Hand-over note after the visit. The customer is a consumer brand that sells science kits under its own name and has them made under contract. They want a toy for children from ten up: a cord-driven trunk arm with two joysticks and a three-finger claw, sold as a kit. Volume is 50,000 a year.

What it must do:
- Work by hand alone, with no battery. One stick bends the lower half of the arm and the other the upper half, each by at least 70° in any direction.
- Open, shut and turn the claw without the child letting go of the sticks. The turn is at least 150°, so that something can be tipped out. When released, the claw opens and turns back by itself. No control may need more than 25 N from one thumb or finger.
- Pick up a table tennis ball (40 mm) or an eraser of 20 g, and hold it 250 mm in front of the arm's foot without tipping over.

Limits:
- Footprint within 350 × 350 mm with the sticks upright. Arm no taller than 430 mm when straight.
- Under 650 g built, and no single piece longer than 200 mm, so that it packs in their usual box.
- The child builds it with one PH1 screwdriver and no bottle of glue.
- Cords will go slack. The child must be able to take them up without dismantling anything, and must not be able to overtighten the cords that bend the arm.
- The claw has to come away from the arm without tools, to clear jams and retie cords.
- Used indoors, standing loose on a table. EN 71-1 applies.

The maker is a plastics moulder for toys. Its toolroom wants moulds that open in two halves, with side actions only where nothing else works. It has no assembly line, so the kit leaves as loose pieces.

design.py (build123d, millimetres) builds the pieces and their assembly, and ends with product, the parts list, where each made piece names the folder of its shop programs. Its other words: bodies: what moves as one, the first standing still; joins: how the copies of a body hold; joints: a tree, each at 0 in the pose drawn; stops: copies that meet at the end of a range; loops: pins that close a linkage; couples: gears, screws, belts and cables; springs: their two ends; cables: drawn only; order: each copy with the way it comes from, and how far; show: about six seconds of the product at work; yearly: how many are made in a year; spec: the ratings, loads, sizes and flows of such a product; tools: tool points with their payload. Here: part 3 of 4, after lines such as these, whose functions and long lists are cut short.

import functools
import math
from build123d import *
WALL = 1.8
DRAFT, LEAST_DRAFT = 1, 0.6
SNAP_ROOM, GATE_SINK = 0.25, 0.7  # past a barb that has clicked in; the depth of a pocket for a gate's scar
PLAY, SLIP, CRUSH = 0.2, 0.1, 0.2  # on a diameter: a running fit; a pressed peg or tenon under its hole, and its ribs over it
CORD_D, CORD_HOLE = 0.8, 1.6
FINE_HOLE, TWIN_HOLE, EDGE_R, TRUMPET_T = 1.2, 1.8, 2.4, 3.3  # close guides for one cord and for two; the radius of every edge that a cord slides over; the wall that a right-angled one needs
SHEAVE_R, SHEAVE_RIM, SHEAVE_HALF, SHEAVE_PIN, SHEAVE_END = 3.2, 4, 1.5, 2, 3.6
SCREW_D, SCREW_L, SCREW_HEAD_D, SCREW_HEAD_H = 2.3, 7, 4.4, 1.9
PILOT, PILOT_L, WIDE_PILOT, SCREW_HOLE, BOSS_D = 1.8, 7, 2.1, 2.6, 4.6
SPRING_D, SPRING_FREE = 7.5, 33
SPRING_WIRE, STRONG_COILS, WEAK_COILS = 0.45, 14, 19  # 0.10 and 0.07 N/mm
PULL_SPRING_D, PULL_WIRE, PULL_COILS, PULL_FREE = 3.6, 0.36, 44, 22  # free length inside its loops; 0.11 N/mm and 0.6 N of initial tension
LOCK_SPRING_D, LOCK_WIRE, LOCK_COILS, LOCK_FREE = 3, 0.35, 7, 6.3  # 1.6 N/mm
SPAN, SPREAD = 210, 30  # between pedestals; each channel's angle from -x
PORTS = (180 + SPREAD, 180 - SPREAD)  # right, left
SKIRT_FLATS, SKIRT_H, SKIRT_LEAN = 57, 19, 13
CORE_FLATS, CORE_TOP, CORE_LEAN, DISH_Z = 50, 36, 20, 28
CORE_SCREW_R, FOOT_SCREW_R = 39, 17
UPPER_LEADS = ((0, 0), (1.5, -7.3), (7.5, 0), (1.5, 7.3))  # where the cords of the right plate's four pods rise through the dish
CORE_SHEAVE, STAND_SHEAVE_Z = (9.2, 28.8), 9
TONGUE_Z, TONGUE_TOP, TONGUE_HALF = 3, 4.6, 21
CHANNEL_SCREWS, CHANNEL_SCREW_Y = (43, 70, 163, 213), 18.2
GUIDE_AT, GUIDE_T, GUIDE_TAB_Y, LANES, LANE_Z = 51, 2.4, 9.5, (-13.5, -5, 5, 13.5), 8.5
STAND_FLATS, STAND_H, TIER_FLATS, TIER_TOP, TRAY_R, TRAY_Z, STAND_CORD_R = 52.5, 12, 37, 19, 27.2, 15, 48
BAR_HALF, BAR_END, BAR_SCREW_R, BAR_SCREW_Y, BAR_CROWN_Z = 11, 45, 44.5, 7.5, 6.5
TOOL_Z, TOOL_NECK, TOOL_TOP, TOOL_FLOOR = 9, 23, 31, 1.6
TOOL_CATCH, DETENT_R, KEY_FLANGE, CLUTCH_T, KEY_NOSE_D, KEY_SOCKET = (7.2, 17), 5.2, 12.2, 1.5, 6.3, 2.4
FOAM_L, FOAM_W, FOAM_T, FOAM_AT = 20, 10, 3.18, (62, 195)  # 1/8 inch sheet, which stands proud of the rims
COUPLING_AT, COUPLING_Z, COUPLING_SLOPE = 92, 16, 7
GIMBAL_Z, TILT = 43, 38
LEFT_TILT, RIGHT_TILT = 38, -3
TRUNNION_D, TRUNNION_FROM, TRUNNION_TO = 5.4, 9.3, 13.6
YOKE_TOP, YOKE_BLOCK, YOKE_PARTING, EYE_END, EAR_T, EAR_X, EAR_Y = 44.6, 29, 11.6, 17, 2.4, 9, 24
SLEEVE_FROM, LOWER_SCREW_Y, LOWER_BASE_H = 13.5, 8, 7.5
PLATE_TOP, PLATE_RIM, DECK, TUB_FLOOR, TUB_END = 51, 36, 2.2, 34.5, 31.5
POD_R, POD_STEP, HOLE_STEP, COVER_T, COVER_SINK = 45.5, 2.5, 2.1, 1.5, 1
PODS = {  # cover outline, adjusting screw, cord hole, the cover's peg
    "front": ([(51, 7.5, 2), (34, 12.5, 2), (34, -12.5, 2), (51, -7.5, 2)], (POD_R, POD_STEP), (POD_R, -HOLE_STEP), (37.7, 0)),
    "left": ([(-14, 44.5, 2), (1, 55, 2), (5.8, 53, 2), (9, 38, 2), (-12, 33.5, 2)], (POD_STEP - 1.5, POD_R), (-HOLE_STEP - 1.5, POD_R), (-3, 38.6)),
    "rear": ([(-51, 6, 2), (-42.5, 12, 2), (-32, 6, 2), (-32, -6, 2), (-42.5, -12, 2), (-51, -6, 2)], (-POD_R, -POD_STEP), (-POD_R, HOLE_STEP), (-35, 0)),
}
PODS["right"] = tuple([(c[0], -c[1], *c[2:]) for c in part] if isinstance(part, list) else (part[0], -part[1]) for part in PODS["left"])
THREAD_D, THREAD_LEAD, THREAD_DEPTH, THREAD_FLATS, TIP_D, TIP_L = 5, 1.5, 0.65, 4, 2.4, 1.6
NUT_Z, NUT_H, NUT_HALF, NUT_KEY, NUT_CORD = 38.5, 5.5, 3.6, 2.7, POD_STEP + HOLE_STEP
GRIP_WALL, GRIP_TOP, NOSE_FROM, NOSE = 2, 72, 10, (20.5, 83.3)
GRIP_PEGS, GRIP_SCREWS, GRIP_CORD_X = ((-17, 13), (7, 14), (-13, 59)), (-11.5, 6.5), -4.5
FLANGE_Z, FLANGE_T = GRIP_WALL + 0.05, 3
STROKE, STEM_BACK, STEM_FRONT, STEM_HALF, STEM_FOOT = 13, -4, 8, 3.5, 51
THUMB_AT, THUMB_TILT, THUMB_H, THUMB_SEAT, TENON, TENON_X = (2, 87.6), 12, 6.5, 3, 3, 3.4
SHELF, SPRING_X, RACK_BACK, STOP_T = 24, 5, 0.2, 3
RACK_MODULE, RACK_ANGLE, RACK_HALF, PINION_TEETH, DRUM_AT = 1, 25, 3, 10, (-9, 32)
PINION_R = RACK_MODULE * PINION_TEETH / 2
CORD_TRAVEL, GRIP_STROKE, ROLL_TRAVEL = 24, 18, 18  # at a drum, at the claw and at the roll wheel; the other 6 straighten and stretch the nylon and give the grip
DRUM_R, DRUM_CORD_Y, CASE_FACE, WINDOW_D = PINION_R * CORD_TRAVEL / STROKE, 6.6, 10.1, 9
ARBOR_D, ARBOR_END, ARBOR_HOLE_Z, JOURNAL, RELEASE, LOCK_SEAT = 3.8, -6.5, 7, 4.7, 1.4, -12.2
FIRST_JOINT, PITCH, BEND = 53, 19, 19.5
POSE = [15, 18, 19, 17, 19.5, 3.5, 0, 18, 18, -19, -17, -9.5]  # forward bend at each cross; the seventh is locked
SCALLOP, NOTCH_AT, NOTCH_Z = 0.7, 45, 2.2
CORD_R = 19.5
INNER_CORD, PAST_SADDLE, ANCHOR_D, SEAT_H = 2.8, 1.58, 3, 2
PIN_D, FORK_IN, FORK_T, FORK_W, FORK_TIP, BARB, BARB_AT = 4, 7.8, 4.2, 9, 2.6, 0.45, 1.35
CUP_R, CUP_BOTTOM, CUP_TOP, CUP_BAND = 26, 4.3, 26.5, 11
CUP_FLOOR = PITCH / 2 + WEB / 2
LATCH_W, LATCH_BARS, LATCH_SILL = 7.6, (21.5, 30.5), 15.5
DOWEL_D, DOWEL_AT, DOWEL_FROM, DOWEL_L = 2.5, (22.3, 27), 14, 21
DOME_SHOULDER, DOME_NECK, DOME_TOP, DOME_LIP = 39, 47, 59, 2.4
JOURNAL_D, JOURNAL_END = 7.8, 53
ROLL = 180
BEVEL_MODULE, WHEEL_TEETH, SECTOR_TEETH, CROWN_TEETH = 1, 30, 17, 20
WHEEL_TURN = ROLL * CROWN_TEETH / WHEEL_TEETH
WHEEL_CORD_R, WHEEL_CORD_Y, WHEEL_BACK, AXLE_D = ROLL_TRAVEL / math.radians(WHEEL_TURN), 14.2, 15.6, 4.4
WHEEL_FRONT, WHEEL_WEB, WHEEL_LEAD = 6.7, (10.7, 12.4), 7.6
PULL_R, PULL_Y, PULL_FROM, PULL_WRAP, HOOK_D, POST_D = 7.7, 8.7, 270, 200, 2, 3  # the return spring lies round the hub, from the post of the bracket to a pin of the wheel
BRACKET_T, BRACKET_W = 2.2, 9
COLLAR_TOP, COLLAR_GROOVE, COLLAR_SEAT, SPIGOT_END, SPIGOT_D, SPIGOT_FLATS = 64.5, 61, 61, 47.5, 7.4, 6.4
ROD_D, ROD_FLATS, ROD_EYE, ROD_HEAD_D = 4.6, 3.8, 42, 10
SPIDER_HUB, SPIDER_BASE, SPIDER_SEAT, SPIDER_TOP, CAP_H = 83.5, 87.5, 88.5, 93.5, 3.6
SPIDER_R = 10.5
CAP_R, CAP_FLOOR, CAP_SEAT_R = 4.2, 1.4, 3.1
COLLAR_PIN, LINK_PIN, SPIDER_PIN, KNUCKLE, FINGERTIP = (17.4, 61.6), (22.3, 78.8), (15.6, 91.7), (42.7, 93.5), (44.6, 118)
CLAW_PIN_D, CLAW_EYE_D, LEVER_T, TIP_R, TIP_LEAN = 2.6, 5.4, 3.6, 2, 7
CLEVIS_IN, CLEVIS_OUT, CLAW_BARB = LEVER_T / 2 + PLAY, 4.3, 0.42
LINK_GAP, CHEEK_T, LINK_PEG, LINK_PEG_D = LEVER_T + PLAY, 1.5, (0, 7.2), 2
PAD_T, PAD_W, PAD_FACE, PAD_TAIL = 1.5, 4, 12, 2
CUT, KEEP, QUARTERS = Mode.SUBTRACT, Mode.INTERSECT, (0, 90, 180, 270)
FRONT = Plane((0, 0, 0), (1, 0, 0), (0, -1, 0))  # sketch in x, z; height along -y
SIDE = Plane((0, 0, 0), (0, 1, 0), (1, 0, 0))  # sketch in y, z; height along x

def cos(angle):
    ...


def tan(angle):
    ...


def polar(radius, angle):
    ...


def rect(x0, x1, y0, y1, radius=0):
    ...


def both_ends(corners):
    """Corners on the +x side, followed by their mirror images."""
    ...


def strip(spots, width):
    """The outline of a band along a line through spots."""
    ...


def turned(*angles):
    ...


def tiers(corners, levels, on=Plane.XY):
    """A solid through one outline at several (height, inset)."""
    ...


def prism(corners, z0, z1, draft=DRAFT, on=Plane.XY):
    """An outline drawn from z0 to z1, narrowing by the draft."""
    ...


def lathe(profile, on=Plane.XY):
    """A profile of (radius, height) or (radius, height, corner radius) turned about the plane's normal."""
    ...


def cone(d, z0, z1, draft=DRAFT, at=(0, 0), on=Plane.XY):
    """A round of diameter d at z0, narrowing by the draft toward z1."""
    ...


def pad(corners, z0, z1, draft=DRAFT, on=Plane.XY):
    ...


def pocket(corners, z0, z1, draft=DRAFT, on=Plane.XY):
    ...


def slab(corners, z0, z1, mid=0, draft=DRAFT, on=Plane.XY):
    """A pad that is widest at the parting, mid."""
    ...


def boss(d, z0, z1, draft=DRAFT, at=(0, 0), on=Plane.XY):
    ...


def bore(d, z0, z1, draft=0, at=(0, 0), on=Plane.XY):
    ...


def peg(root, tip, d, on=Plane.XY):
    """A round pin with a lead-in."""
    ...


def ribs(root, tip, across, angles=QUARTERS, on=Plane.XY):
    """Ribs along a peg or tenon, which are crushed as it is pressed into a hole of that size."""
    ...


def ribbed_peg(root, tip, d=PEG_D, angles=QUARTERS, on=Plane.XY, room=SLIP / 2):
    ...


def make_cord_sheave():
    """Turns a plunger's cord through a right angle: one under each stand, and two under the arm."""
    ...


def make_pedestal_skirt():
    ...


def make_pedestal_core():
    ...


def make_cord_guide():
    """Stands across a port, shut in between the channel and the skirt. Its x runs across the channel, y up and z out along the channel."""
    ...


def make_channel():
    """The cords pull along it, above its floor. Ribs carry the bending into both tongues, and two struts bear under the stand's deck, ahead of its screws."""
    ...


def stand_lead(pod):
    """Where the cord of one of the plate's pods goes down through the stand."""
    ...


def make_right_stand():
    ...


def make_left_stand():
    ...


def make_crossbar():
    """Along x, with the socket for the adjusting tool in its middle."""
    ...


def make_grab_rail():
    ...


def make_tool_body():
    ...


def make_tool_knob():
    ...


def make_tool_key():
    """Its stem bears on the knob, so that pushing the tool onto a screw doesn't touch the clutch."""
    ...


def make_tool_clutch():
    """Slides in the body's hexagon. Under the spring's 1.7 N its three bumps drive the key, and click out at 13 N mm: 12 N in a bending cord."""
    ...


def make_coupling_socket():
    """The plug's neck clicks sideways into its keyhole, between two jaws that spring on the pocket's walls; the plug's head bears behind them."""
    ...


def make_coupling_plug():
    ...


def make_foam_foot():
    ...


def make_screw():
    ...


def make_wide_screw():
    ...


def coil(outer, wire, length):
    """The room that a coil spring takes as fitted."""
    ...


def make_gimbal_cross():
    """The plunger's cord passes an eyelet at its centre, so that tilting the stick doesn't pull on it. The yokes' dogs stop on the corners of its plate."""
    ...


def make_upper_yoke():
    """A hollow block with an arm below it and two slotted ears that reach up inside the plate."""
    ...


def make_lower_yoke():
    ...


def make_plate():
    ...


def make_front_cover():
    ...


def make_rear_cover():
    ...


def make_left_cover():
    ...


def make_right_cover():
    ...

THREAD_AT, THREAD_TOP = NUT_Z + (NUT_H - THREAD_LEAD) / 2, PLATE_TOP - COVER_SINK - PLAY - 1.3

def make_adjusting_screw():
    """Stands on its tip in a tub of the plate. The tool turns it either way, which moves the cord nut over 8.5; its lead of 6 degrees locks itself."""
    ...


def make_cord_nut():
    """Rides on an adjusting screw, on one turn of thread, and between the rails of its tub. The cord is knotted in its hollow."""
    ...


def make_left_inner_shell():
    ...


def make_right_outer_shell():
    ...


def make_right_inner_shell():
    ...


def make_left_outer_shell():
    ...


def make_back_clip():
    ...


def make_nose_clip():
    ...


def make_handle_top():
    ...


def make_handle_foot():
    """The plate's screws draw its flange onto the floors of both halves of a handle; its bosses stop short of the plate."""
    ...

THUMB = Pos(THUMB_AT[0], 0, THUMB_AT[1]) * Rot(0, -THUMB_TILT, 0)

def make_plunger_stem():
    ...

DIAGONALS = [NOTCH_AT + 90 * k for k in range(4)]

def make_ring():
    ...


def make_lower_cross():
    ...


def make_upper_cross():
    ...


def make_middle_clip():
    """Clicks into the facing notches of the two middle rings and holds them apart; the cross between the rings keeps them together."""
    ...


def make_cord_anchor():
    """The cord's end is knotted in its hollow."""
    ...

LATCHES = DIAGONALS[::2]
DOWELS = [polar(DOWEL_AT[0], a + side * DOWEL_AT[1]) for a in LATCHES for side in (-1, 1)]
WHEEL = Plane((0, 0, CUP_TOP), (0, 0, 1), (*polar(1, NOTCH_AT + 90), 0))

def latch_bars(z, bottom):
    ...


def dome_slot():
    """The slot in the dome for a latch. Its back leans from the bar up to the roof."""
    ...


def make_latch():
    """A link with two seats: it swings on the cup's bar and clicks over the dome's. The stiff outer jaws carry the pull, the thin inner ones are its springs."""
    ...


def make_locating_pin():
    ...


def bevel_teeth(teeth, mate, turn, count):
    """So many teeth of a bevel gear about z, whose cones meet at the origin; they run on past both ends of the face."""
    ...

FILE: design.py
def make_wheel_bracket():
    """In the wheel's frame: x up, z along the axle."""
    face, half, foot = WHEEL_BACK + PLAY, (BRACKET_W - SLIP) / 2, CUP_FLOOR - CUP_TOP
    tenon = lambda y: Plane(Pos(0, y, face + BRACKET_T / 2) * SIDE.location)
    with BuildPart() as bracket:
        boss(19, face, face + BRACKET_T, 0)
        pad(rect(foot, 0, -half, half, 0.4), face, face + BRACKET_T, 0)
        add(ribs(foot + 3, foot, BRACKET_W, (0, 180), tenon(0)))
        for y in (-2.5, 2.5):
            add(ribs(foot + 3, foot, BRACKET_T + SLIP, (90, 270), tenon(y)))
        add(peg(face, 7.6, AXLE_D))
        bore(1.8, face + BRACKET_T, 10, LEAST_DRAFT)
        add(lathe([(0, face), (POST_D / 2 + 0.1, face), (POST_D / 2, WHEEL_WEB[0]), (HOOK_D / 2, WHEEL_WEB[0] - 0.6), (HOOK_D / 2, WHEEL_FRONT + 0.5), (0.7, WHEEL_FRONT + 0.2), (0, WHEEL_FRONT + 0.2)],
                  Plane((*polar(PULL_R, PULL_FROM), 0))))
    return bracket.part


def make_dome():
    """The acetal collar turns in its sleeve, and bears on the narrow ring at the sleeve's top. Both take the kit's silicone grease."""
    gap, lip, neck = LATCH_W / 2 + PLAY + 0.1, DOME_TOP - DOME_LIP, (JOURNAL_D + PLAY) / 2
    skin = lathe([(0, CUP_TOP), (CUP_R, CUP_TOP), (CUP_R - 0.4, DOME_SHOULDER + 0.5, 2.5), (11, DOME_NECK + 0.5, 2), (10, DOME_TOP - 0.3, 0.6), (neck + 1.1, DOME_TOP - 0.3), (neck + 0.9, DOME_TOP), (0, DOME_TOP)])
    room = lathe([(0, CUP_TOP), (CUP_R - WALL, CUP_TOP), (CUP_R - WALL - 0.35, DOME_SHOULDER - 0.6, 1), (9.3, DOME_NECK - 0.6, 2.5), (8.4, lip), (neck + 1.6, lip), (neck + 1.4, JOURNAL_END), (0, JOURNAL_END)])
    slope = math.degrees(math.atan2(DOME_NECK - DOME_SHOULDER, CUP_R - 11.4))
    cheeks = [prism(rect(19, 26, side * (gap + 0.8) - 0.9, side * (gap + 0.8) + 0.9), CUP_TOP, DOME_NECK, -LEAST_DRAFT).rotate(Axis.Z, a) for a in LATCHES for side in (-1, 1)]
    with BuildPart() as dome:
        add(skin)
        with turned(*DIAGONALS[1::2]):
            along = Plane(Pos(11, 0, DOME_NECK + 0.2) * Rot(0, 90 + slope, 0))
            add(lathe([(0, -2), (2.9, -2), (2.8, 12.8, 2.7), (0, 14.5)], along))
            add(lathe([(0, DOME_NECK - 1), (3.8, DOME_NECK - 1), (3.5, DOME_NECK + 4.4, 2), (0, DOME_NECK + 4.4)], Plane((9.4, 0, 0))))
            add(prism(rect(13.4, 17.6, -0.8, 0.8, 0.7), DOME_NECK + 3, DOME_SHOULDER, 0) - lathe([(0, -4), (2.3, -4), (2.3, 14), (0, 14)], along) - skin, mode=CUT)
        with turned(*LATCHES):
            add(prism([(9.75, DOME_TOP - 1.5), (10.7, DOME_NECK + 0.3, 2), (19, DOME_NECK + 0.2 - 8 * tan(slope)), (19, DOME_TOP - 1.5)], -0.35, 0.35, 0, FRONT), mode=CUT)
        add(room.cut(*cheeks, *[cone(BOSS_D + 0.3, CUP_TOP + 1, DOME_NECK, -LEAST_DRAFT, at) for at in DOWELS]), mode=CUT)
        bore(2 * neck, DOME_TOP, JOURNAL_END, LEAST_DRAFT)
        for at in DOWELS:
            bore(DOWEL_D + PLAY + SLIP, CUP_TOP, DOME_SHOULDER, LEAST_DRAFT, at)
            bore(1.8, DOME_SHOULDER, DOME_NECK, -DRAFT, at)
        with turned(*LATCHES):
            add(dome_slot(), mode=CUT)
        latch_bars(LATCH_BARS[1], CUP_TOP - 1)
    return dome.part


# ---------------------------------------------------------------- claw
FINGERS = (0, 120, 240)

def flatted(d, flats, z0, z1, draft=0):
    """A round with two flats."""
    return cone(d, z0, z1, draft) & prism(rect(-d, d, -flats / 2, flats / 2), z0, z1, draft)


def make_roll_gear():
    top, face = JOURNAL_END - PLAY, CUP_TOP + 11.6
    with BuildPart() as gear:
        add(bevel_teeth(CROWN_TEETH, WHEEL_TEETH, NOTCH_AT + 90 + 180 / CROWN_TEETH, CROWN_TEETH).moved(Pos(0, 0, CUP_TOP)))
        add(lathe([(0, face), (10.1, face), (10.2, CUP_TOP + 18), (7.4, CUP_TOP + 18.6), (0, CUP_TOP + 18.6)]), mode=KEEP)
        add(lathe([(0, CUP_TOP + 18), (7.4, CUP_TOP + 18), (7.3, SPIGOT_END + 0.8), (5.8, SPIGOT_END + 2), (5.7, top), (0, top)]))
        bore(ROD_HEAD_D + 1, face, SPIGOT_END, DRAFT)
        add(flatted(SPIGOT_D + 0.3, SPIGOT_FLATS + 0.3, SPIGOT_END, top - 3), mode=CUT)
        add(flatted(SPIGOT_D, SPIGOT_FLATS, top - 3, top), mode=CUT)
    return gear.part


def eye_cores(pin, reach=6):
    """The steel that forms the eyes of three clevises without slides, each with the side that it comes from: from above in the inner half of a cheek, from below in the outer half."""
    r, mid, cores = (CLAW_PIN_D + PLAY) / 2, (CLEVIS_IN + CLEVIS_OUT) / 2, []
    for up, y0, y1 in ((1, CLEVIS_IN - 0.3, mid), (-1, mid, CLEVIS_OUT + 0.3)):
        shape = both_ends([(r, -up * r, r - 0.02), (r + reach * tan(LEAST_DRAFT), up * reach)])
        cores += [(prism(shape, side * y0, side * y1, 0, Plane(FRONT.location * Pos(*pin))).rotate(Axis.Z, angle), up) for side in (-1, 1) for angle in FINGERS]
    return cores


def clevises(pin, profile):
    """Three pairs of cheeks, with eyes for a pin."""
    with turned(*FINGERS):
        for side in (-1, 1):
            plan = rect(0, 25, *sorted((side * CLEVIS_IN, side * CLEVIS_OUT)))
            add(tiers(plan, [(pin[1] + dz, abs(dz) * tan(LEAST_DRAFT)) for dz in (-5, 0, 5)]) & prism(profile, -5, 5, 0, FRONT))
    for core, _ in eye_cores(pin):
        add(core, mode=CUT)


def make_claw_pin():
    """Passes through both cheeks and the closed eye of a finger or a link; its split end clicks out behind the far cheek."""
    r, end = CLAW_PIN_D / 2, CLEVIS_OUT + SLIP
    with BuildPart() as pin:
        add(lathe([(0, -end - 1.3), (r - 0.1, -end - 1.3), (r + CLAW_BARB, -end - 0.3), (r + CLAW_BARB, -end), (r, -end), (r, end), (2, end), (1.9, end + 0.8), (1.2, end + 0.8), (1.1, end + 1), (0, end + 1)]))
        with turned(90, 270):
            pocket([(r + 1, -2), (r + 1, 2), (0.95, 2), (1.05, 0), (0.95, -2)], -end, -end - 2, 0)
        pocket(both_ends([(0.55, -end - 2), (0.4, -0.2, 0.35)]), -2, 2, 0, FRONT)
    return pin.part


def make_collar():
    (r, z), bottom, shoulder, eye = COLLAR_PIN, DOME_TOP + SLIP / 2, JOURNAL_END - PLAY, 2.5
    with BuildPart() as collar:
        add(lathe([(0, bottom), (9.9, bottom), (10, z), (9.9, COLLAR_TOP, 0.5), (8, COLLAR_TOP), (7.9, COLLAR_GROOVE), (5.4, COLLAR_GROOVE), (5.3, SPIDER_HUB - GRIP_STROKE),
                   (SPRING_D / 2 + 0.4, SPIDER_HUB - GRIP_STROKE), (SPRING_D / 2 + 0.3, COLLAR_SEAT), (0, COLLAR_SEAT)]))
        clevises(COLLAR_PIN, [(8.5, z - eye), (r + eye, z - eye, eye - 0.05), (r + eye, z + eye, eye - 0.05), (8.5, z + eye)])
        boss(JOURNAL_D, bottom, shoulder, LEAST_DRAFT)
        add(flatted(SPIGOT_D - SLIP / 2, SPIGOT_FLATS - SLIP / 2, shoulder, SPIGOT_END + 0.3, LEAST_DRAFT))
        add([*ribs(shoulder, shoulder - 3, SPIGOT_D, (0, 180)), *ribs(shoulder, shoulder - 3, SPIGOT_FLATS, (90, 270))])
        add(flatted(ROD_D + PLAY, ROD_FLATS + PLAY, SPIGOT_END, COLLAR_SEAT, -LEAST_DRAFT), mode=CUT)
    return collar.part


def make_spider():
    (r, z), eye = SPIDER_PIN, 2.5
    with BuildPart() as spider:
        add(lathe([(0, SPIDER_SEAT), (SPRING_D / 2 + 0.2, SPIDER_SEAT), (SPRING_D / 2 + 0.3, SPIDER_HUB), (5, SPIDER_HUB), (5.1, SPIDER_TOP - 2.4), (6.6, SPIDER_TOP - 2.7), (8.6, SPIDER_BASE),
                   (SPIDER_R, SPIDER_BASE), (9.8, SPIDER_BASE + 3, 3), (5.5, SPIDER_TOP, 2), (0, SPIDER_TOP)]))
        clevises(SPIDER_PIN, [(9.2, SPIDER_BASE), (10.6, SPIDER_BASE), (r + eye, z - eye + 0.6, 2), (r + eye, z + eye + 0.4, 2.3), (7, SPIDER_TOP - 1.9)])
        bore(ROD_FLATS + 0.1, SPIDER_SEAT, SPIDER_TOP)
        groove = [(CAP_SEAT_R, SPIDER_TOP), (CAP_SEAT_R + 0.05, SPIDER_TOP - GATE_SINK, 0.2), (CAP_R + 0.2, SPIDER_TOP - GATE_SINK, 0.2), (CAP_R + 0.25, SPIDER_TOP)]
        add(lathe(groove), mode=CUT)  # room for the scar of the cap's gate, however the cap is turned
        with turned(*[angle + 60 for angle in FINGERS]):
            pocket([(5.4, SPIDER_TOP + 0.2), (5.6, SPIDER_TOP - 0.75), (8.2, SPIDER_TOP - 2.5), (8.4, SPIDER_TOP + 0.2)], -0.6, 0.6, 0, FRONT)
    return spider.part


def make_claw_stem():
    """Its head bears under the roll gear, and so holds the whole claw in the dome."""
    r = ROD_HEAD_D / 2
    with BuildPart() as stem:
        add(flatted(ROD_D, ROD_FLATS, SPIGOT_END - 1, SPIDER_SEAT))
        add(peg(SPIDER_SEAT, SPIDER_TOP, ROD_FLATS))
        add(cone(ROD_HEAD_D, SPIGOT_END - 3, SPIGOT_END + 1, 0) & tiers(rect(-r - 1, r + 1, SPIGOT_END - 1.8, SPIGOT_END), [(-r - 1, 0.07), (0, 0), (r + 1, 0.07)], FRONT))
        pad(rect(-2.3, 2.3, ROD_EYE - 2.3, SPIGOT_END - 1, 1.5), -1.2, 1.2, 0, FRONT)
        bore(CORD_HOLE, -2, 2, at=(0, ROD_EYE), on=FRONT)
        bore(PILOT, SPIDER_TOP - SCREW_L, SPIDER_TOP)
    return stem.part


def make_claw_cap():
    with BuildPart() as cap:
        add(lathe([(SCREW_HOLE / 2, SPIDER_TOP), (CAP_R, SPIDER_TOP), (3.5, SPIDER_TOP + CAP_H, 0.4), (SCREW_HEAD_D / 2 + 0.25, SPIDER_TOP + CAP_H), (SCREW_HEAD_D / 2 + 0.2, SPIDER_TOP + CAP_FLOOR), (SCREW_HOLE / 2, SPIDER_TOP + CAP_FLOOR)]))
    return cap.part


def heading(start, end):
    return math.degrees(math.atan2(end[1] - start[1], end[0] - start[0]))


LINK_L, LINK_LEAN = math.dist(COLLAR_PIN, LINK_PIN), 90 - heading(COLLAR_PIN, LINK_PIN)
TIP = Plane(FRONT.location * Pos(*FINGERTIP) * Rot(0, 0, -TIP_LEAN))


def link_side(side):
    """One side of a link's fork, with its eye for the finger's pin."""
    inner, outer = side * LINK_GAP / 2, side * (LINK_GAP / 2 + CHEEK_T)
    pad(rect(-2.1, 2.1, 4, LINK_L - 1, 0.5), inner, outer, 0, FRONT)
    boss(CLAW_EYE_D, inner, outer, 0, (0, LINK_L), FRONT)
    bore(CLAW_PIN_D + PLAY, inner, outer, at=(0, LINK_L), on=FRONT)
    pocket(rect(-0.9, 0.9, 5.3, 13, 0.7), outer, outer - side * 0.5, on=FRONT)


def make_link():
    with BuildPart() as link:
        boss(CLAW_EYE_D, -LEVER_T / 2, LEVER_T / 2, 0, on=FRONT)
        pad(rect(-1.6, 1.6, 1.8, 5), -LEVER_T / 2, LEVER_T / 2, 0, FRONT)
        pad(rect(-2.1, 2.1, 4, LINK_L - 7.5, 0.5), LINK_GAP / 2, -LINK_GAP / 2, LEAST_DRAFT, FRONT)
        link_side(1)
        bore(LINK_PEG_D, -LINK_GAP / 2, 1.4, at=LINK_PEG, on=FRONT)
        bore(CLAW_PIN_D + PLAY, -LEVER_T / 2, LEVER_T / 2, on=FRONT)
    return link.part


def make_link_cheek():
    with BuildPart() as cheek:
        link_side(-1)
        ribbed_peg(-LINK_GAP / 2, 1, LINK_PEG_D, DIAGONALS, Plane(FRONT.location * Pos(*LINK_PEG)))
    return cheek.part


def make_finger():
    bone = [(26.6, 76.8, 0.5), (33, 80.3, 8), (41.5, 88.5), (37.5, 93), (30.5, 88.5, 6), (25.3, 82.8, 0.5)]
    tip = [(-TIP_R, -15.5, 0.5), (-TIP_R, TIP_R, TIP_R - 0.05), (TIP_R, TIP_R, TIP_R - 0.05), (TIP_R, -PAD_TAIL - 0.2), (3.6, -PAD_TAIL - 0.2), (2.5, -6), (5, -17.5, 0.5)]
    with BuildPart() as finger:
        pad(strip([SPIDER_PIN, LINK_PIN], 3.8), -LEVER_T / 2, LEVER_T / 2, 0, FRONT)
        pad(strip([LINK_PIN, (28, 80.4)], 4.6), -LEVER_T / 2, LEVER_T / 2, 0, FRONT)
        pad(strip([(43.3, 98), (44, 103)], 4), -LEVER_T / 2, LEVER_T / 2, 0, FRONT)
        for at in (SPIDER_PIN, LINK_PIN):
            boss(CLAW_EYE_D, -LEVER_T / 2, LEVER_T / 2, 0, at, FRONT)
        boss(CLAW_PIN_D, -LEVER_T / 2 - 1.6, LEVER_T / 2 + 1.6, 0, LINK_PIN, FRONT)
        slab(bone, -3, 3, draft=3, on=FRONT)
        add(lathe([(0, -4.4), (5.4, -4.4), (5.5, 0), (5.4, 4.4), (0, 4.4)], Plane(FRONT.location * Pos(*KNUCKLE))))
        add(lathe([(0, -4.4), (4.3, -4.4), (2.1, -1.4), (2, 0), (2.1, 1.4), (4.3, 4.4), (0, 4.4)], Plane(FRONT.location * Pos(*KNUCKLE))), mode=CUT)
        pad(tip, -2.8, 2.8, 0, TIP)
        for side in (-1, 1):
            pocket([(27.8, 79.2, 0.5), (32.2, 81.6, 4), (37.6, 87, 0.5), (35.4, 89.8, 0.5), (31.4, 87.4, 3), (27, 82.6, 0.5)], side * 3, side * 1.4, 3, FRONT)
            pocket([(-0.8, -14.4, 0.4), (3.4, -15.7, 0.4), (1.1, -6, 0.4), (-0.8, -6, 0.4)], side * 2.8, side * 1.3, 3, TIP)
        pad([(3.1, -5), (4.5, -3), (4.5, 0.4, 0.3), (3.6, 0.4), (3.6, -PAD_TAIL - 0.2), (2.9, -PAD_TAIL - 0.4)], -1.3, 1.3, 0, TIP)  # holds the tail of the foam
        bore(CLAW_PIN_D + PLAY, -3, 3, at=SPIDER_PIN, on=FRONT)
    return finger.part


def make_finger_pad():
    """A strip of self-adhesive foam on the finger's face and over its tip. Its y runs along the finger."""
    with BuildPart() as foam:
        with BuildSketch(Plane.XY.offset(-PAD_W / 2)):
            with BuildLine():
                for r in (TIP_R, TIP_R + PAD_T):
                    Line((-r, -PAD_FACE), (-r, 0))
                    ThreePointArc((-r, 0), (0, r), (r, 0))
                    Line((r, 0), (r, -PAD_TAIL))
                Line((-TIP_R, -PAD_FACE), (-TIP_R - PAD_T, -PAD_FACE))
                Line((TIP_R, -PAD_TAIL), (TIP_R + PAD_T, -PAD_TAIL))
            make_face()
        extrude(amount=PAD_W)
    return foam.part


# ---------------------------------------------------------------- where everything stands
SIDES = ("right", "left")
PORT = {side: Rot(0, 0, angle) for side, angle in zip(SIDES, PORTS)}
STAND = {side: PORT[side] * Pos(SPAN, 0, 0) * Rot(0, 0, 180) for side in SIDES}
GIMBAL = {side: STAND[side] * Pos(0, 0, GIMBAL_Z) for side in SIDES}
STICK = {side: GIMBAL[side] * Rot(0, tilt, 0) for side, tilt in zip(SIDES, (RIGHT_TILT, LEFT_TILT))}
HANDLE = {side: STICK[side] * Pos(0, 0, PLATE_TOP) for side in SIDES}
INWARD = {"right": 1, "left": -1}  # the side of each handle that has the window
DRUM = {side: HANDLE[side] * Pos(DRUM_AT[0], 0, DRUM_AT[1]) * Rot(-90 * INWARD[side], 0, 0) for side in SIDES}
PLUNGER_SPRING = {side: HANDLE[side] * Pos(SPRING_X, 0, SHELF) for side in SIDES}
COUPLING = {side: PORT[side] * Pos(COUPLING_AT, 0, COUPLING_Z) * Rot(0, 90 + COUPLING_SLOPE, 0) for side in SIDES}
BAR = Pos(-SPAN * cos(SPREAD), 0, 0) * Rot(0, 0, 90)
UPWARD = Rot(180, 0, 0)  # a screw that goes in from below

CROSS = []
for bend in POSE:
    CROSS.append((CROSS[-1] * Pos(0, 0, PITCH) if CROSS else Pos(0, 0, FIRST_JOINT)) * Rot(0, bend, 0))
RING = [place * Pos(0, 0, PITCH / 2) for place in CROSS[:-1]]
WHITE, BLUE, MIDDLE = (0, 1, 2, 4, 8, 9, 10), (3, 7), (5, 6)
WRIST = CROSS[-1]
WHEEL_AT = WRIST * WHEEL.location
FINGER = [WRIST * Rot(0, 0, angle) for angle in FINGERS]
LINK = [place * Pos(COLLAR_PIN[0], 0, COLLAR_PIN[1]) * Rot(0, LINK_LEAN, 0) for place in FINGER]
SHEAVES = {side: {"stand": STAND[side] * Pos(SHEAVE_R, 0, STAND_SHEAVE_Z), "core": PORT[side] * Pos(CORE_SHEAVE[0], 0, CORE_SHEAVE[1])} for side in SIDES}
ADJUSTERS = {f"{side} stick {pod}": STICK[side] * Pos(*PODS[pod][1]) * Rot(0, 0, angle) for side in SIDES for pod, angle in zip(PODS, (0, 270, 180, 270))}  # each nut's -y points to its cord hole
FITTED = {"plunger": STEM_FOOT - SHELF, "claw": SPIDER_SEAT - COLLAR_SEAT, "tool": round(TOOL_TOP - WALL - KEY_FLANGE - CLUTCH_T, 1), "lock": round(ARBOR_END - LOCK_SEAT, 1)}


def make_roll_spring():
    return coil(SPRING_D, SPRING_WIRE, FITTED["plunger"])


def make_grip_spring():
    return coil(SPRING_D, SPRING_WIRE, FITTED["plunger"])


def make_claw_spring():
    return coil(SPRING_D, SPRING_WIRE, FITTED["claw"])


def make_tool_spring():
    return coil(SPRING_D, SPRING_WIRE, FITTED["tool"])


def make_lock_spring():
    return coil(LOCK_SPRING_D, LOCK_WIRE, FITTED["lock"])


def make_return_spring():
    """The room that the tension spring takes as fitted, in the wheel's frame. Round the hub it keeps its lever: 10.5 N mm at rest, 24 at full roll."""
    # Its coils slide on the hub, which takes the kit's silicone grease, as does the wheel's axle
    r = PULL_SPRING_D / 2
    eye, body, wire = (math.degrees(length / PULL_R) for length in (r - PULL_WIRE - HOOK_D / 2, r - PULL_WIRE / 2, PULL_WIRE))
    with BuildPart() as spring:
        for radius, lead, mode in ((r, eye + body, Mode.ADD), (r - PULL_WIRE, eye + body + wire, CUT)):
            with BuildSketch(Plane(Rot(0, 0, PULL_FROM + lead) * FRONT.location * Pos(PULL_R, PULL_Y))):
                Circle(radius)
            revolve(axis=Axis.Z, revolution_arc=PULL_WRAP - 2 * lead, mode=mode)
        with Locations(*[(*polar(PULL_R, angle), PULL_Y) for angle in (PULL_FROM + eye, PULL_FROM + PULL_WRAP - eye)]):
            Torus(r - PULL_WIRE / 2, PULL_WIRE / 2)
    return spring.part


def spot(place, x=0.0, y=0.0, z=0.0):
    return [round(v, 3) for v in (place * Pos(x, y, z)).position]


def way(place, x=0.0, y=0.0, z=0.0):
    return [round(v, 5) for v in ((place * Pos(x, y, z)).position - place.position).normalized()]


def copies(piece, first, last=None):
    return [f"{piece}-{k}" for k in range(first, (last or first) + 1)]


def share(piece, side, each=1):
    """The copies of a piece that belong to one side of the base."""
    k = SIDES.index(side)
    return copies(piece, k * each + 1, (k + 1) * each)


RING_COPY = ["Foot-1", *copies("Ring", 1, 3), "Blue ring-1", "Ring-4", "Lower middle ring-1", "Upper middle ring-1", "Blue ring-2", *copies("Ring", 5, 7), "Wrist cup-1"]
RING_BODY = ["base", *(f"ring {k}" for k in range(1, 6)), "middle", "middle", *(f"ring {k}" for k in range(8, 12)), "wrist"]
CROSS_COPY = copies("Lower cross", 1, 6) + copies("Upper cross", 1, 6)
CROSS_BODY = [f"cross {k}" if k != 7 else "middle" for k in range(1, 13)]
LOWER, UPPER = range(6), range(7, 12)
SHELLS = {side: (f"{side.title()} inner shell-1", f"{side.title()} outer shell-1") for side in SIDES}
COVERS = [f"{name.title()} cover" for name in PODS]
HANDLE_SPRING = {"right": "Roll spring-1", "left": "Grip spring-1"}


def cord(*corners):
    """A taut nylon cord through (body, place, x, y, z), rounded at its corners."""
    line, through = [Vector(spot(*corner[1:])) for corner in corners], []
    legs = [b - a for a, b in zip(line, line[1:])]
    for (body, *_), point, come, go in zip(corners, line, legs[:1] + legs, legs + legs[-1:]):
        turn = come.get_angle(go)
        lead = min((EDGE_R + 0.5) * tan(turn / 2) + 0.3, 0.48 * come.length, 0.48 * go.length)
        steps = [(point, come.normalized() + go.normalized())] if turn < 21 and max(come.length, go.length) < 26 or turn < 1 else [(point - come.normalized() * lead, come), (point + go.normalized() * lead, go)]
        through += [[body, [round(v, 2) for v in p], [round(v, 3) for v in d.normalized()]] for p, d in steps]
    return {"d": CORD_D, "finish": "light grey plastic", "through": through}


def bending_cord(side, pod, angle, lane):
    """From a nut in a plate, under the base and up the opposite side of the arm to its anchor."""
    hole, lead, low, floor = PODS[pod][2], stand_lead(pod), STAND_H - TRUMPET_T - 0.55, DISH_Z - WALL
    stick, stand, port, here = f"{side} stick", STAND[side], PORT[side], Pos()
    past_boss = (SPAN - CHANNEL_SCREWS[2] - 0.9, math.copysign(CHANNEL_SCREW_Y - BOSS_D / 2 - 0.6, -lane), low)
    under = {"front": [], "rear": [(-SHEAVE_R, -lane * 1.02, low)]}.get(pod, [past_boss])
    route = [(f"{stick} {pod} nut", STICK[side], *hole, NUT_Z + NUT_H - 1.5), (stick, STICK[side], *hole, TUB_END + 0.5), ("base", stand, *lead, STAND_H + 3), ("base", stand, *lead, low),
             *[("base", stand, *p) for p in under], ("base", port, GUIDE_AT + 1, lane, LANE_Z)]
    rim = polar(CORD_R, angle + 180)
    if side == "left":
        route += [("base", here, *rim, floor), ("base", here, *rim, FIRST_JOINT - PITCH / 2)]
        route += [(RING_BODY[k + 1], RING[k], *rim, 0) for k in LOWER] + [("middle", RING[5], *rim, SEAT_H + 2.4)]
    else:
        inner, rise = polar(INNER_CORD, angle + 180), UPPER_LEADS[QUARTERS.index(angle)]
        route += [("base", here, *rise, floor), ("base", here, *rise, floor + TRUMPET_T + 2), *[(CROSS_BODY[k], CROSS[k], *inner, 0) for k in LOWER[:-1]]]
        route += [(CROSS_BODY[5], CROSS[5], *inner, 0.6), ("middle", RING[5] * Rot(0, 0, angle + 180), FORK_IN + 0.6, PAST_SADDLE, 1), ("middle", RING[6], *rim, -0.8)]
        route += [(RING_BODY[k + 1], RING[k], *rim, 0) for k in range(7, 11)] + [("wrist", WRIST, *rim, PITCH / 2 - 1), ("wrist", WRIST, *rim, PITCH / 2 + SEAT_H + 2.4)]
    return cord(*route)


def plunger_cord(side):
    """From the drum in a handle, through its gimbal, round two sheaves with the coupling between them, and through all twelve crosses to the roll wheel or the claw's stem."""
    # Its eyelets take the kit's silicone grease; its knots stay dry
    stick, stand, y, off = f"{side} stick", STAND[side], DRUM_CORD_Y * INWARD[side], (TWIN_HOLE - CORD_D - 0.15) / 2 * INWARD[side]
    leave = Vector(*DRUM_AT) + Vector(*polar(DRUM_R, 204))
    clear = leave + Vector(*polar(9.5, 294))
    back, down = polar(SHEAVE_R / cos(35), 229)
    route = [(f"{side} drum", HANDLE[side], leave.X, y, leave.Y), (stick, HANDLE[side], clear.X, y, clear.Y), (stick, HANDLE[side], GRIP_CORD_X, 0, FLANGE_Z + FLANGE_T / 2), (stick, HANDLE[side], GRIP_CORD_X, 0, -DECK / 2),
             (f"{side} gimbal", STICK[side], 0, 0, -0.9), ("base", stand, 0, 0, TIER_TOP), ("base", SHEAVES[side]["stand"], -SHEAVE_R, 0, -SHEAVE_R - 0.2),
             ("base", stand, STAND_CORD_R + 3.5, 0, STAND_H - TRUMPET_T - 0.55), *[("base", COUPLING[side], 0, 0, z) for z in (16, 0, -16)], ("base", SHEAVES[side]["core"], back, 0, down)]
    route += [(CROSS_BODY[k], CROSS[k], 0, off, 0) for k in range(11)]
    if side == "left":
        return cord(*route, (CROSS_BODY[11], WRIST, 0, off, 0), ("wrist", WRIST, 0, 0, CUP_FLOOR), ("spider", WRIST, 0, 0, ROD_EYE - 2.3))
    return cord(*route, (CROSS_BODY[11], WRIST, 0, off, 1.9), ("wrist", WRIST * Rot(0, 0, NOTCH_AT), WHEEL_LEAD, WHEEL_CORD_Y, CUP_FLOOR - 2.5), ("roll wheel", WHEEL_AT, 0, WHEEL_CORD_R, WHEEL_CORD_Y))


def bodies():
    # The couplings ride 20 along the channels with their cords, the latches swing out on the cup's bars and the tool's key
    # slips under its clutch; each is listed as it stands, with the body that carries it
    listed = {"base": ["Pedestal skirt-1"]}
    for side in SIDES:
        listed[f"{side} gimbal"] = share("Gimbal cross", side) + share("Pivot screw", side, 4)
        listed[f"{side} stick"] = [*SHELLS[side], HANDLE_SPRING[side], *(copy for piece, each in (("Plate", 1), ("Upper yoke", 2), ("Yoke screw", 4), *((cover, 1) for cover in COVERS),
                                   ("Handle foot", 1), ("Handle screw", 2), ("Handle top", 1), ("Back clip", 1), ("Nose clip", 1), ("Drum case", 1), ("Lock spring", 1)) for copy in share(piece, side, each))]
        listed[f"{side} plunger"] = share("Plunger stem", side) + share("Thumb cap", side)
        listed |= {f"{side} drum": share("Cord drum", side), f"{side} arbor": share("Drum arbor", side)}
        listed |= {f"{side} {where} sheave": [copy] for where, copy in zip(SHEAVES[side], share("Cord sheave", side, 2))}
    for k, name in enumerate(ADJUSTERS, 1):
        listed |= {f"{name} screw": [f"Adjusting screw-{k}"], f"{name} nut": [f"Cord nut-{k}"]}
    for body, copy in [*zip(CROSS_BODY, CROSS_COPY), *zip(RING_BODY[1:], RING_COPY[1:])]:
        listed.setdefault(body, []).append(copy)
    listed["middle"] += copies("Middle clip", 1, 4) + copies("Cord anchor", 1, 4)
    listed["wrist"] += ["Dome-1", "Wheel bracket-1", "Return spring-1", *copies("Latch", 1, 2), *copies("Locating pin", 1, 4), *copies("Cord anchor", 5, 8)]
    listed |= {"roll wheel": ["Roll wheel-1"], "claw": ["Collar-1", "Roll gear-1", "Claw spring-1", *copies("Claw pin", 4, 6)],
               "spider": ["Spider-1", "Claw stem-1", "Claw cap-1", "Claw screw-1", *copies("Claw pin", 1, 3)]}
    for k in (1, 2, 3):
        listed |= {f"finger {k}": [f"Finger-{k}", f"Finger pad-{k}"], f"link {k}": [f"Link-{k}", f"Link cheek-{k}"]}
    return listed


def hinge(name, on, moves, place, axis, span=None, **more):
    return {"name": name, "type": "hinge", "on": on, "moves": moves, "at": spot(place), "axis": way(place, *axis), **({"range": span} if span else {}), **more}


X, Y, Z = (1, 0, 0), (0, 1, 0), (0, 0, 1)
DRUM_TURN = math.degrees(STROKE / PINION_R)
NUT_TRAVEL = [round(NUT_Z + NUT_H - THREAD_TOP, 2), NUT_Z - TUB_FLOOR]  # downward: from the screw's collar to the tub's floor
SCREW_TURNS = [round(360 * mm / THREAD_LEAD) for mm in NUT_TRAVEL]
UPRIGHT = {"left tilt": -LEFT_TILT}  # the other bends have their whole range only with the arm raised off the table
STRAIGHT = {f"bend {k + 1}": -POSE[k] for k in UPPER[:-1]} | UPRIGHT


def cord_span(tilt):
    """The free length of a bending cord between a plate and its stand."""
    return ((Rot(0, tilt, 0) * Pos(POD_R, 0, TUB_END)).position - Vector(STAND_CORD_R, 0, STAND_H - GIMBAL_Z)).length


# Hard over, a stick takes in 27 of one cord and pays out 33.7 of its mate. The tool sets both to 12 N; their stretch of about 4.5
# takes up the difference, and the pair moves by the mean: 90 degrees of a section, within the 117 and 97 at which its rims meet
CORD_THROW = (cord_span(-TILT) - cord_span(TILT)) / 2
SWAY = {k: 2 * math.degrees(math.asin(CORD_THROW / len(section) / (2 * CORD_R))) for section in (LOWER, UPPER) for k in section}
LAST_BEND = (BEND + POSE[11]) / (TILT + RIGHT_TILT)


def joints():
    listed = []
    for side, tilt in zip(SIDES, (RIGHT_TILT, LEFT_TILT)):
        listed += [hinge(f"{side} tilt", "base", f"{side} gimbal", GIMBAL[side], Y, [-TILT - tilt, TILT - tilt], holds_by="hand"),
                   hinge(f"{side} lean", f"{side} gimbal", f"{side} stick", STICK[side], X, [-TILT, TILT], holds_by="hand", after=UPRIGHT if side == "left" else STRAIGHT | {"right tilt": 20}),
                   {"name": f"{side} plunger", "type": "slide", "on": f"{side} stick", "moves": f"{side} plunger", "at": spot(HANDLE[side], THUMB_AT[0], 0, GRIP_TOP), "axis": way(HANDLE[side], z=-1), "range": [0, STROKE]},
                   hinge(f"{side} drum", f"{side} stick", f"{side} drum", HANDLE[side] * Pos(DRUM_AT[0], 0, DRUM_AT[1]), Y),
                   {"name": f"{side} release", "type": "slide", "on": f"{side} drum", "moves": f"{side} arbor", "at": spot(DRUM[side]), "axis": way(DRUM[side], z=-1), "range": [0, RELEASE]},
                   *(hinge(f"{side} {where} sheave", "base", f"{side} {where} sheave", place, Y) for where, place in SHEAVES[side].items())]
    for name, place in ADJUSTERS.items():
        stick = name.rsplit(" ", 1)[0]
        listed += [hinge(f"{name} screw", stick, f"{name} screw", place * Pos(0, 0, TUB_FLOOR), Z, SCREW_TURNS),
                   {"name": f"{name} nut", "type": "slide", "on": stick, "moves": f"{name} nut", "at": spot(place, z=NUT_Z + NUT_H / 2), "axis": way(place, z=-1), "range": NUT_TRAVEL}]
    for k in (*LOWER, *UPPER):
        # A section's cords fix only the sum of its bends, and the load shares it out. The right stick works all five upper ones, but the claw's weight lays
        # that section in an S, against the rims both ways, which no fixed ratio gives: the last is coupled, and upper_bend gives the other four the rest of the sum
        free = {"holds_by": "load", "after": UPRIGHT} if k in UPPER[:-1] else {}
        listed += [hinge(f"bend {k + 1}", RING_BODY[k], CROSS_BODY[k], CROSS[k], Y, [-BEND - POSE[k], BEND - POSE[k]], **free),
                   hinge(f"sway {k + 1}", CROSS_BODY[k], RING_BODY[k + 1], CROSS[k], X, [-BEND, BEND])]
    listed += [hinge("roll wheel", "wrist", "roll wheel", WHEEL_AT * Pos(0, 0, 11), Z, [0, WHEEL_TURN]), hinge("roll", "wrist", "claw", WRIST * Pos(0, 0, DOME_TOP - 1), Z, [-ROLL, 0]),
               {"name": "grip", "type": "slide", "on": "claw", "moves": "spider", "at": spot(WRIST, z=DOME_TOP), "axis": way(WRIST, z=-1), "range": [0, GRIP_STROKE]}]
    for k in range(3):
        listed += [hinge(f"finger {k + 1}", "spider", f"finger {k + 1}", FINGER[k] * Pos(SPIDER_PIN[0], 0, SPIDER_PIN[1]), Y), hinge(f"link {k + 1}", "claw", f"link {k + 1}", LINK[k], Y)]
    return listed


def couples():
    # Weight and friction share a section's bend among its crosses, and the nylon stretches; the ratios are fixed ones, at working load.
    # A bend of the lower section turns the upper one back by a seventh of it, in the same plane; the couples leave that out
    pulled = lambda follows, drive, ratio: {"follows": follows, "drive": drive, "ratio": round(ratio, 5), "cable": True}
    return [*(pulled(f"bend {k + 1}", "left tilt", POSE[k] / TILT) for k in LOWER), *(pulled(f"sway {k + 1}", "left lean", SWAY[k] / TILT) for k in LOWER),
            pulled("bend 12", "right tilt", LAST_BEND), *(pulled(f"sway {k + 1}", "right lean", SWAY[k] / TILT) for k in UPPER),
            *({"follows": f"{side} drum", "drive": f"{side} plunger", "ratio": round(DRUM_TURN / STROKE, 4), "between": share("Cord drum", side) + share("Plunger stem", side)} for side in SIDES),
            *({"follows": f"{name} nut", "drive": f"{name} screw", "ratio": round(THREAD_LEAD / 360, 7), "between": [f"Cord nut-{k}", f"Adjusting screw-{k}"]} for k, name in enumerate(ADJUSTERS, 1)),
            pulled("grip", "left drum", GRIP_STROKE / DRUM_TURN), pulled("roll wheel", "right drum", WHEEL_TURN / DRUM_TURN),
            {"follows": "roll", "drive": "roll wheel", "ratio": -WHEEL_TEETH / CROWN_TEETH, "between": ["Roll gear-1", "Roll wheel-1"]}]


def stops():
    ends = lambda joint, between, *values: [{"joint": joint, "at": value, "between": between} for value in values]
    listed = ends("roll wheel", ["Roll wheel-1", "Wheel bracket-1"], 0, WHEEL_TURN)
    for k, name in enumerate(ADJUSTERS):
        listed += ends(f"{name} screw", [f"Cord nut-{k + 1}", f"Adjusting screw-{k + 1}"], SCREW_TURNS[0]) + ends(f"{name} screw", [f"Cord nut-{k + 1}", f"Plate-{k // 4 + 1}"], SCREW_TURNS[1])
    for k in UPPER[:-1]:
        listed += ends(f"bend {k + 1}", RING_COPY[k:k + 2], -BEND - POSE[k], BEND - POSE[k])
    for side, tilt in zip(SIDES, (RIGHT_TILT, LEFT_TILT)):
        stem, arbor, gimbal = (share(piece, side) for piece in ("Plunger stem", "Drum arbor", "Gimbal cross"))
        listed += ends(f"{side} tilt", gimbal + share("Lower yoke", side, 2)[:1], -TILT - tilt, TILT - tilt) + ends(f"{side} lean", gimbal + share("Upper yoke", side, 2)[:1], -TILT, TILT)
        listed += ends(f"{side} plunger", stem + share("Handle top", side), 0) + ends(f"{side} plunger", [*stem, SHELLS[side][0]], STROKE)
        listed += ends(f"{side} release", arbor + share("Drum case", side), 0) + ends(f"{side} release", [*arbor, SHELLS[side][1]], RELEASE)
    return listed

def joins():
    listed = []
    for side in SIDES:
        one = lambda piece: share(piece, side)[0]
        pressed = [SHELLS[side], (one("Drum case"), SHELLS[side][0]), (one("Thumb cap"), one("Plunger stem")),
                   *((one(cover), one("Plate")) for cover in COVERS), *((rail, f"{side.title()} stand-1") for rail in share("Grab rail", side, 2))]
        listed += [[*pair, "press"] for pair in pressed] + [[foam, one("Channel"), "glue"] for foam in share("Foam foot", side, 2)]
        listed += [[one(clip), shell, "snap"] for clip in ("Back clip", "Nose clip") for shell in SHELLS[side]] + [[one("Coupling plug"), one("Coupling socket"), "snap"]]
        listed += [[sheave, holder, "snap"] for sheave, holder in zip(share("Cord sheave", side, 2), (f"{side.title()} stand-1", "Pedestal core-1"))]
    listed += [[CROSS_COPY[k], RING_COPY[k + up], "snap"] for k in range(12) for up in (0, 1)]
    listed += [[clip, RING_COPY[k], "snap"] for clip in copies("Middle clip", 1, 4) for k in (6, 7)]
    listed += [[anchor, "Lower middle ring-1" if k < 4 else "Wrist cup-1", "press"] for k, anchor in enumerate(copies("Cord anchor", 1, 8))]
    listed += [[copy, "Wrist cup-1", "press"] for copy in ("Wheel bracket-1", *copies("Locating pin", 1, 4))] + [[latch, half, "snap"] for latch in copies("Latch", 1, 2) for half in ("Wrist cup-1", "Dome-1")]
    for k in (1, 2, 3):
        listed += [[f"Claw pin-{k}", eye, "snap"] for eye in ("Spider-1", f"Finger-{k}")] + [[f"Claw pin-{k + 3}", eye, "snap"] for eye in ("Collar-1", f"Link-{k}")]
        listed += [[f"Link cheek-{k}", f"Link-{k}", "press"], [f"Finger pad-{k}", f"Finger-{k}", "glue"]]
    return listed + [["Collar-1", "Roll gear-1", "press"], ["Tool knob-1", "Tool body-1", "snap"], ["Tool body-1", "Crossbar-1", "rests"]]


def order():
    # The cords are threaded as the pieces go together, and knotted before the covers are pressed home; they are no steps here
    def put(what, place=None, axis=Z, travel=25):
        return {"put": [what] if isinstance(what, str) else what, **({"from": way(place, *axis), "travel": travel} if place is not None else {})}

    def group(name, steps, *how):
        return [{"group": name, "steps": steps}, put("@" + name, *how)]

    here, down = Pos(), (0, 0, -1)
    steps = [put("Pedestal skirt-1"), *group("foot", [put("Pedestal core-1"), put(copies("Cord sheave", 1, 4)[1::2], here, down), put("Foot-1", here), put(copies("Foot screw", 1, 2), here, down)], here, Z, 30), put(copies("Core screw", 1, 4), here, down)]
    for side in SIDES:
        one, (inner, outer), stick = lambda piece, each=1: share(piece, side, each)[0], SHELLS[side], STICK[side]
        pivots, screws, inside = share("Pivot screw", side, 4), share("Channel screw", side, 8), (0, -INWARD[side], 0)
        handle = [put(inner), put(one("Drum case"), stick, inside), put(one("Drum arbor"), stick, inside, 30), put(one("Cord drum"), stick, inside),
                  *group(f"{side} plunger", [put(one("Plunger stem")), put(one("Handle top"), stick, Z, 30), put(HANDLE_SPRING[side], stick, down, 35)], stick, inside),
                  put(one("Handle foot"), stick, inside), put(one("Lock spring"), stick, inside), put(outer, stick, inside), put(one("Back clip"), stick, (-1, 0, 0)), put(one("Nose clip"), stick, X), put(one("Thumb cap"), stick * THUMB)]
        adjusters = [step for pod, screw, nut in zip(PODS, share("Adjusting screw", side, 4), share("Cord nut", side, 4))
                     for step in group(f"{side} {pod} adjuster", [put(screw), put(nut, stick, down, 12) | {"lead": THREAD_LEAD, "at": spot(ADJUSTERS[f"{side} stick {pod}"])}], stick)]
        joystick = [put(one("Plate")), *adjusters, put([one(cover) for cover in COVERS], stick),
                    *group(f"{side} handle", handle, stick), put(share("Handle screw", side, 2), stick, down),
                    *group(f"{side} yoke", [put(one("Gimbal cross")), *(put(yoke, stick, (x, 0, 0)) for yoke, x in zip(share("Upper yoke", side, 2), (1, -1)))], stick, down, 30),
                    put(share("Yoke screw", side, 4), stick, down), *(put(yoke, stick, (0, y, 0)) for yoke, y in zip(share("Lower yoke", side, 2), (1, -1))),
                    *(put(screw, stick * Rot(0, 0, a), X) for screw, a in zip(pivots, QUARTERS)),
                    *group(f"{side} stand", [put(f"{side.title()} stand-1"), put(share("Grab rail", side, 2), here), put(one("Cord sheave", 2), here, down)], here, down, 35), put(share("Stand screw", side, 2), here, down)]
        steps += [*group(f"{side} channel", [put(one("Channel")), put(one("Cord guide"), here), put(share("Foam foot", side, 2), here, down)], here, down), put(screws[:4], here, down),
                  *group(f"{side} joystick", joystick, here), put(screws[4:], here, down), *group(f"{side} coupling", [put(one("Coupling socket")), put(one("Coupling plug"), COUPLING[side], Y, 12)], here)]
    steps += [put("Crossbar-1", here, down), put(copies("Crossbar screw", 1, 4), here, down),
              *group("tool", [put("Tool body-1"), put("Tool key-1", here, Z, 30), put("Tool clutch-1", here), put("Tool spring-1", here), put("Tool knob-1", here)], here)]
    for k in range(12):
        steps.append(put(CROSS_COPY[k], RING[k - 1] if k else here, Z, 15))
        steps += [put(RING_COPY[k + 1], CROSS[k], Z, 15)]
        steps += [put(copies("Cord anchor", 1, 4), RING[5], Z, 12)] if k == 5 else []
        steps += [put(clip, CROSS[6] * Rot(0, 0, a), X, 12) for clip, a in zip(copies("Middle clip", 1, 4), DIAGONALS)] if k == 6 else []
    fingers = [put("Spider-1")]
    for k in range(3):
        toward = (LINK_PIN[0] - SPIDER_PIN[0], 0, LINK_PIN[1] - SPIDER_PIN[1])
        fingers += [put(f"Finger-{k + 1}", FINGER[k], toward, 10), put(f"Claw pin-{k + 1}", FINGER[k], (0, -1, 0), 12), put(f"Finger pad-{k + 1}", FINGER[k] * TIP.location, Y, 16),
                    put(f"Link-{k + 1}", FINGER[k], (0, -1, 0), 12), put(f"Link cheek-{k + 1}", FINGER[k], Y, 12)]
    claw = [put("Dome-1"), put("Roll gear-1", WRIST, down, 35), put("Collar-1", WRIST), put("Claw stem-1", WRIST, down, 70),
            put("Claw spring-1", WRIST, Z, 35), *group("fingers", fingers, WRIST), put("Claw cap-1", WRIST), put("Claw screw-1", WRIST),
            *(put(f"Claw pin-{k + 4}", FINGER[k], (0, -1, 0), 12) for k in range(3))]
    wheel = [put("Wheel bracket-1"), put("Roll wheel-1", WHEEL_AT, down), put("Return spring-1", WHEEL_AT, down)]
    return steps + [put(copies("Cord anchor", 5, 8), WRIST), put(copies("Locating pin", 1, 4), WRIST), *group("wheel", wheel, WRIST), *group("claw", claw, WRIST),
                    *(put(latch, WRIST * Rot(0, 0, a), X, 12) for latch, a in zip(copies("Latch", 1, 2), LATCHES))]


def upper_bend(left, right):
    """Both sticks so many degrees forward of upright, and the four free bends as the upper cords' length then has them."""
    total = right * sum(SWAY[k] for k in UPPER) / TILT - left * sum(POSE[k] for k in LOWER) / TILT * INNER_CORD / CORD_R
    each = (total - POSE[11] - LAST_BEND * (right - RIGHT_TILT)) / 4
    return {"left tilt": left - LEFT_TILT, "right tilt": right - RIGHT_TILT} | {f"bend {k + 1}": round(each - POSE[k], 1) for k in UPPER[:-1]}


WHITE_PLASTIC, BLUE_PLASTIC, GREEN_PLASTIC, GREY_PLASTIC, DARK_PLASTIC = "#e9ecf0 plastic", "#2f6be0 plastic", "#8dc421 plastic", "#4d515a plastic", "#2d2f34 plastic"
ABS, POM, SLICK_POM = "ABS", "acetal (POM)", "acetal (POM), self-lubricating"  # the last keeps the thumb's force down where the grease has gone
MOULDINGS = [
    (ABS, GREY_PLASTIC, ["Pedestal skirt", "Pedestal core", "Channel", "Right stand", "Left stand", "Crossbar", "Tool body"]),
    (ABS, DARK_PLASTIC, ["Upper yoke", "Lower yoke", "Plunger stem", "Handle foot", "Wheel bracket", "Link", "Link cheek"]),
    (ABS, WHITE_PLASTIC, ["Ring", "Lower middle ring", "Upper middle ring", *COVERS, "Right inner shell", "Right outer shell", "Left inner shell", "Left outer shell", "Dome", "Finger", "Locating pin"]),
    (ABS, BLUE_PLASTIC, ["Foot", "Plate", "Handle top", "Drum case", "Wrist cup", "Roll gear", "Spider", "Cord nut", "Tool knob", "Tool key"]),
    (SLICK_POM, BLUE_PLASTIC, ["Gimbal cross", "Roll wheel", "Collar"]),
    (POM, BLUE_PLASTIC, ["Cord drum", "Claw pin", "Tool clutch"]),
    (ABS, GREEN_PLASTIC, ["Grab rail", "Thumb cap", "Back clip", "Nose clip", "Claw cap", "Coupling socket", "Coupling plug", "Cord anchor"]),
    (SLICK_POM, GREEN_PLASTIC, ["Lower cross", "Upper cross"]),
    (POM, GREEN_PLASTIC, ["Middle clip", "Cord guide", "Cord sheave", "Adjusting screw", "Drum arbor", "Latch", "Claw stem"]),
    ("spring steel", "zinc steel", ["Roll spring", "Grip spring", "Claw spring", "Tool spring", "Lock spring"]),
    ("foam", "black rubber", ["Finger pad", "Foam foot"]),
]

if __name__ == "__main__":
    screw, wide_screw, white_ring, channel, guide, rail, foam = make_screw(), make_wide_screw(), make_ring(), make_channel(), make_cord_guide(), make_grab_rail(), make_foam_foot()
    upper_yoke, lower_yoke, adjuster, nut, sheave, anchor = make_upper_yoke(), make_lower_yoke(), make_adjusting_screw(), make_cord_nut(), make_cord_sheave(), make_cord_anchor()
    lower_cross, upper_cross, clip, latch, dowel = make_lower_cross(), make_upper_cross(), make_middle_clip(), make_latch(), make_locating_pin()
    finger, finger_pad, link, cheek, claw_pin = make_finger(), make_finger_pad(), make_link(), make_link_cheek(), make_claw_pin()
    pair = lambda places, piece: [places[side] * piece for side in SIDES]
    assembly = Compound(children=[
        make_pedestal_skirt(),  # Pedestal skirt-1
        make_pedestal_core(),  # Pedestal core-1
        *[Pos(*polar(CORE_SCREW_R, a), SKIRT_H - WALL) * UPWARD * screw for a in QUARTERS],  # Core screw
        *pair(PORT, channel),  # Channel
        *[PORT[side] * Pos(GUIDE_AT, 0, 0) * SIDE.location * guide for side in SIDES],  # Cord guide
        *[PORT[side] * Pos(x, y, TONGUE_Z) * UPWARD * screw for side in SIDES for x in CHANNEL_SCREWS for y in (-CHANNEL_SCREW_Y, CHANNEL_SCREW_Y)],  # Channel screw
        *[PORT[side] * Pos(x, 0, TONGUE_Z - FOAM_T) * foam for side in SIDES for x in FOAM_AT],  # Foam foot
        *pair(COUPLING, make_coupling_socket()),  # Coupling socket
        *pair(COUPLING, make_coupling_plug()),  # Coupling plug
        STAND["right"] * make_right_stand(),  # Right stand-1
        STAND["left"] * make_left_stand(),  # Left stand-1
        *[STAND[side] * Rot(0, 0, a) * rail for side in SIDES for a in (0, 180)],  # Grab rail
        *[place * FRONT.location * sheave for side in SIDES for place in SHEAVES[side].values()],  # Cord sheave
        BAR * make_crossbar(),  # Crossbar-1
        *[BAR * Pos(x * (SPAN / 2 - BAR_SCREW_R), y * BAR_SCREW_Y, TONGUE_Z) * UPWARD * screw for x in (-1, 1) for y in (-1, 1)],  # Crossbar screw
        BAR * make_tool_body(),  # Tool body-1
        BAR * make_tool_key(),  # Tool key-1
        BAR * make_tool_clutch(),  # Tool clutch-1
        BAR * Pos(0, 0, TOOL_TOP - WALL - FITTED["tool"]) * make_tool_spring(),  # Tool spring-1
        BAR * make_tool_knob(),  # Tool knob-1
        *[GIMBAL[side] * Rot(0, 0, a) * lower_yoke for side in SIDES for a in (90, 270)],  # Lower yoke
        *[STAND[side] * Pos(0, y, TRAY_Z - WALL) * UPWARD * screw for side in SIDES for y in (LOWER_SCREW_Y, -LOWER_SCREW_Y)],  # Stand screw
        *pair(STICK, make_gimbal_cross()),  # Gimbal cross
        *[STICK[side] * Rot(0, 0, a) * Pos(TRUNNION_TO, 0, 0) * Rot(0, 90, 0) * wide_screw for side in SIDES for a in QUARTERS],  # Pivot screw
        *[STICK[side] * Rot(0, 0, a) * upper_yoke for side in SIDES for a in (0, 180)],  # Upper yoke
        *[STICK[side] * Pos(x, y, YOKE_TOP - EAR_T) * UPWARD * screw for side in SIDES for x in (-EAR_X, EAR_X) for y in (-EAR_Y, EAR_Y)],  # Yoke screw
        *pair(STICK, make_plate()),  # Plate
        *[place * adjuster for place in ADJUSTERS.values()],  # Adjusting screw
        *[place * nut for place in ADJUSTERS.values()],  # Cord nut
        *pair(STICK, make_front_cover()),  # Front cover
        *pair(STICK, make_left_cover()),  # Left cover
        *pair(STICK, make_rear_cover()),  # Rear cover
        *pair(STICK, make_right_cover()),  # Right cover
        *[HANDLE[side] * Pos(x, 0, -DECK) * UPWARD * wide_screw for side in SIDES for x in GRIP_SCREWS],  # Handle screw
        *pair(HANDLE, make_handle_foot()),  # Handle foot
        HANDLE["right"] * make_right_inner_shell(),  # Right inner shell-1
        HANDLE["right"] * make_right_outer_shell(),  # Right outer shell-1
        HANDLE["left"] * make_left_inner_shell(),  # Left inner shell-1
        HANDLE["left"] * make_left_outer_shell(),  # Left outer shell-1
        *pair(HANDLE, make_handle_top()),  # Handle top
        *pair(HANDLE, make_back_clip()),  # Back clip
        *pair(HANDLE, make_nose_clip()),  # Nose clip
        *pair(HANDLE, make_plunger_stem()),  # Plunger stem
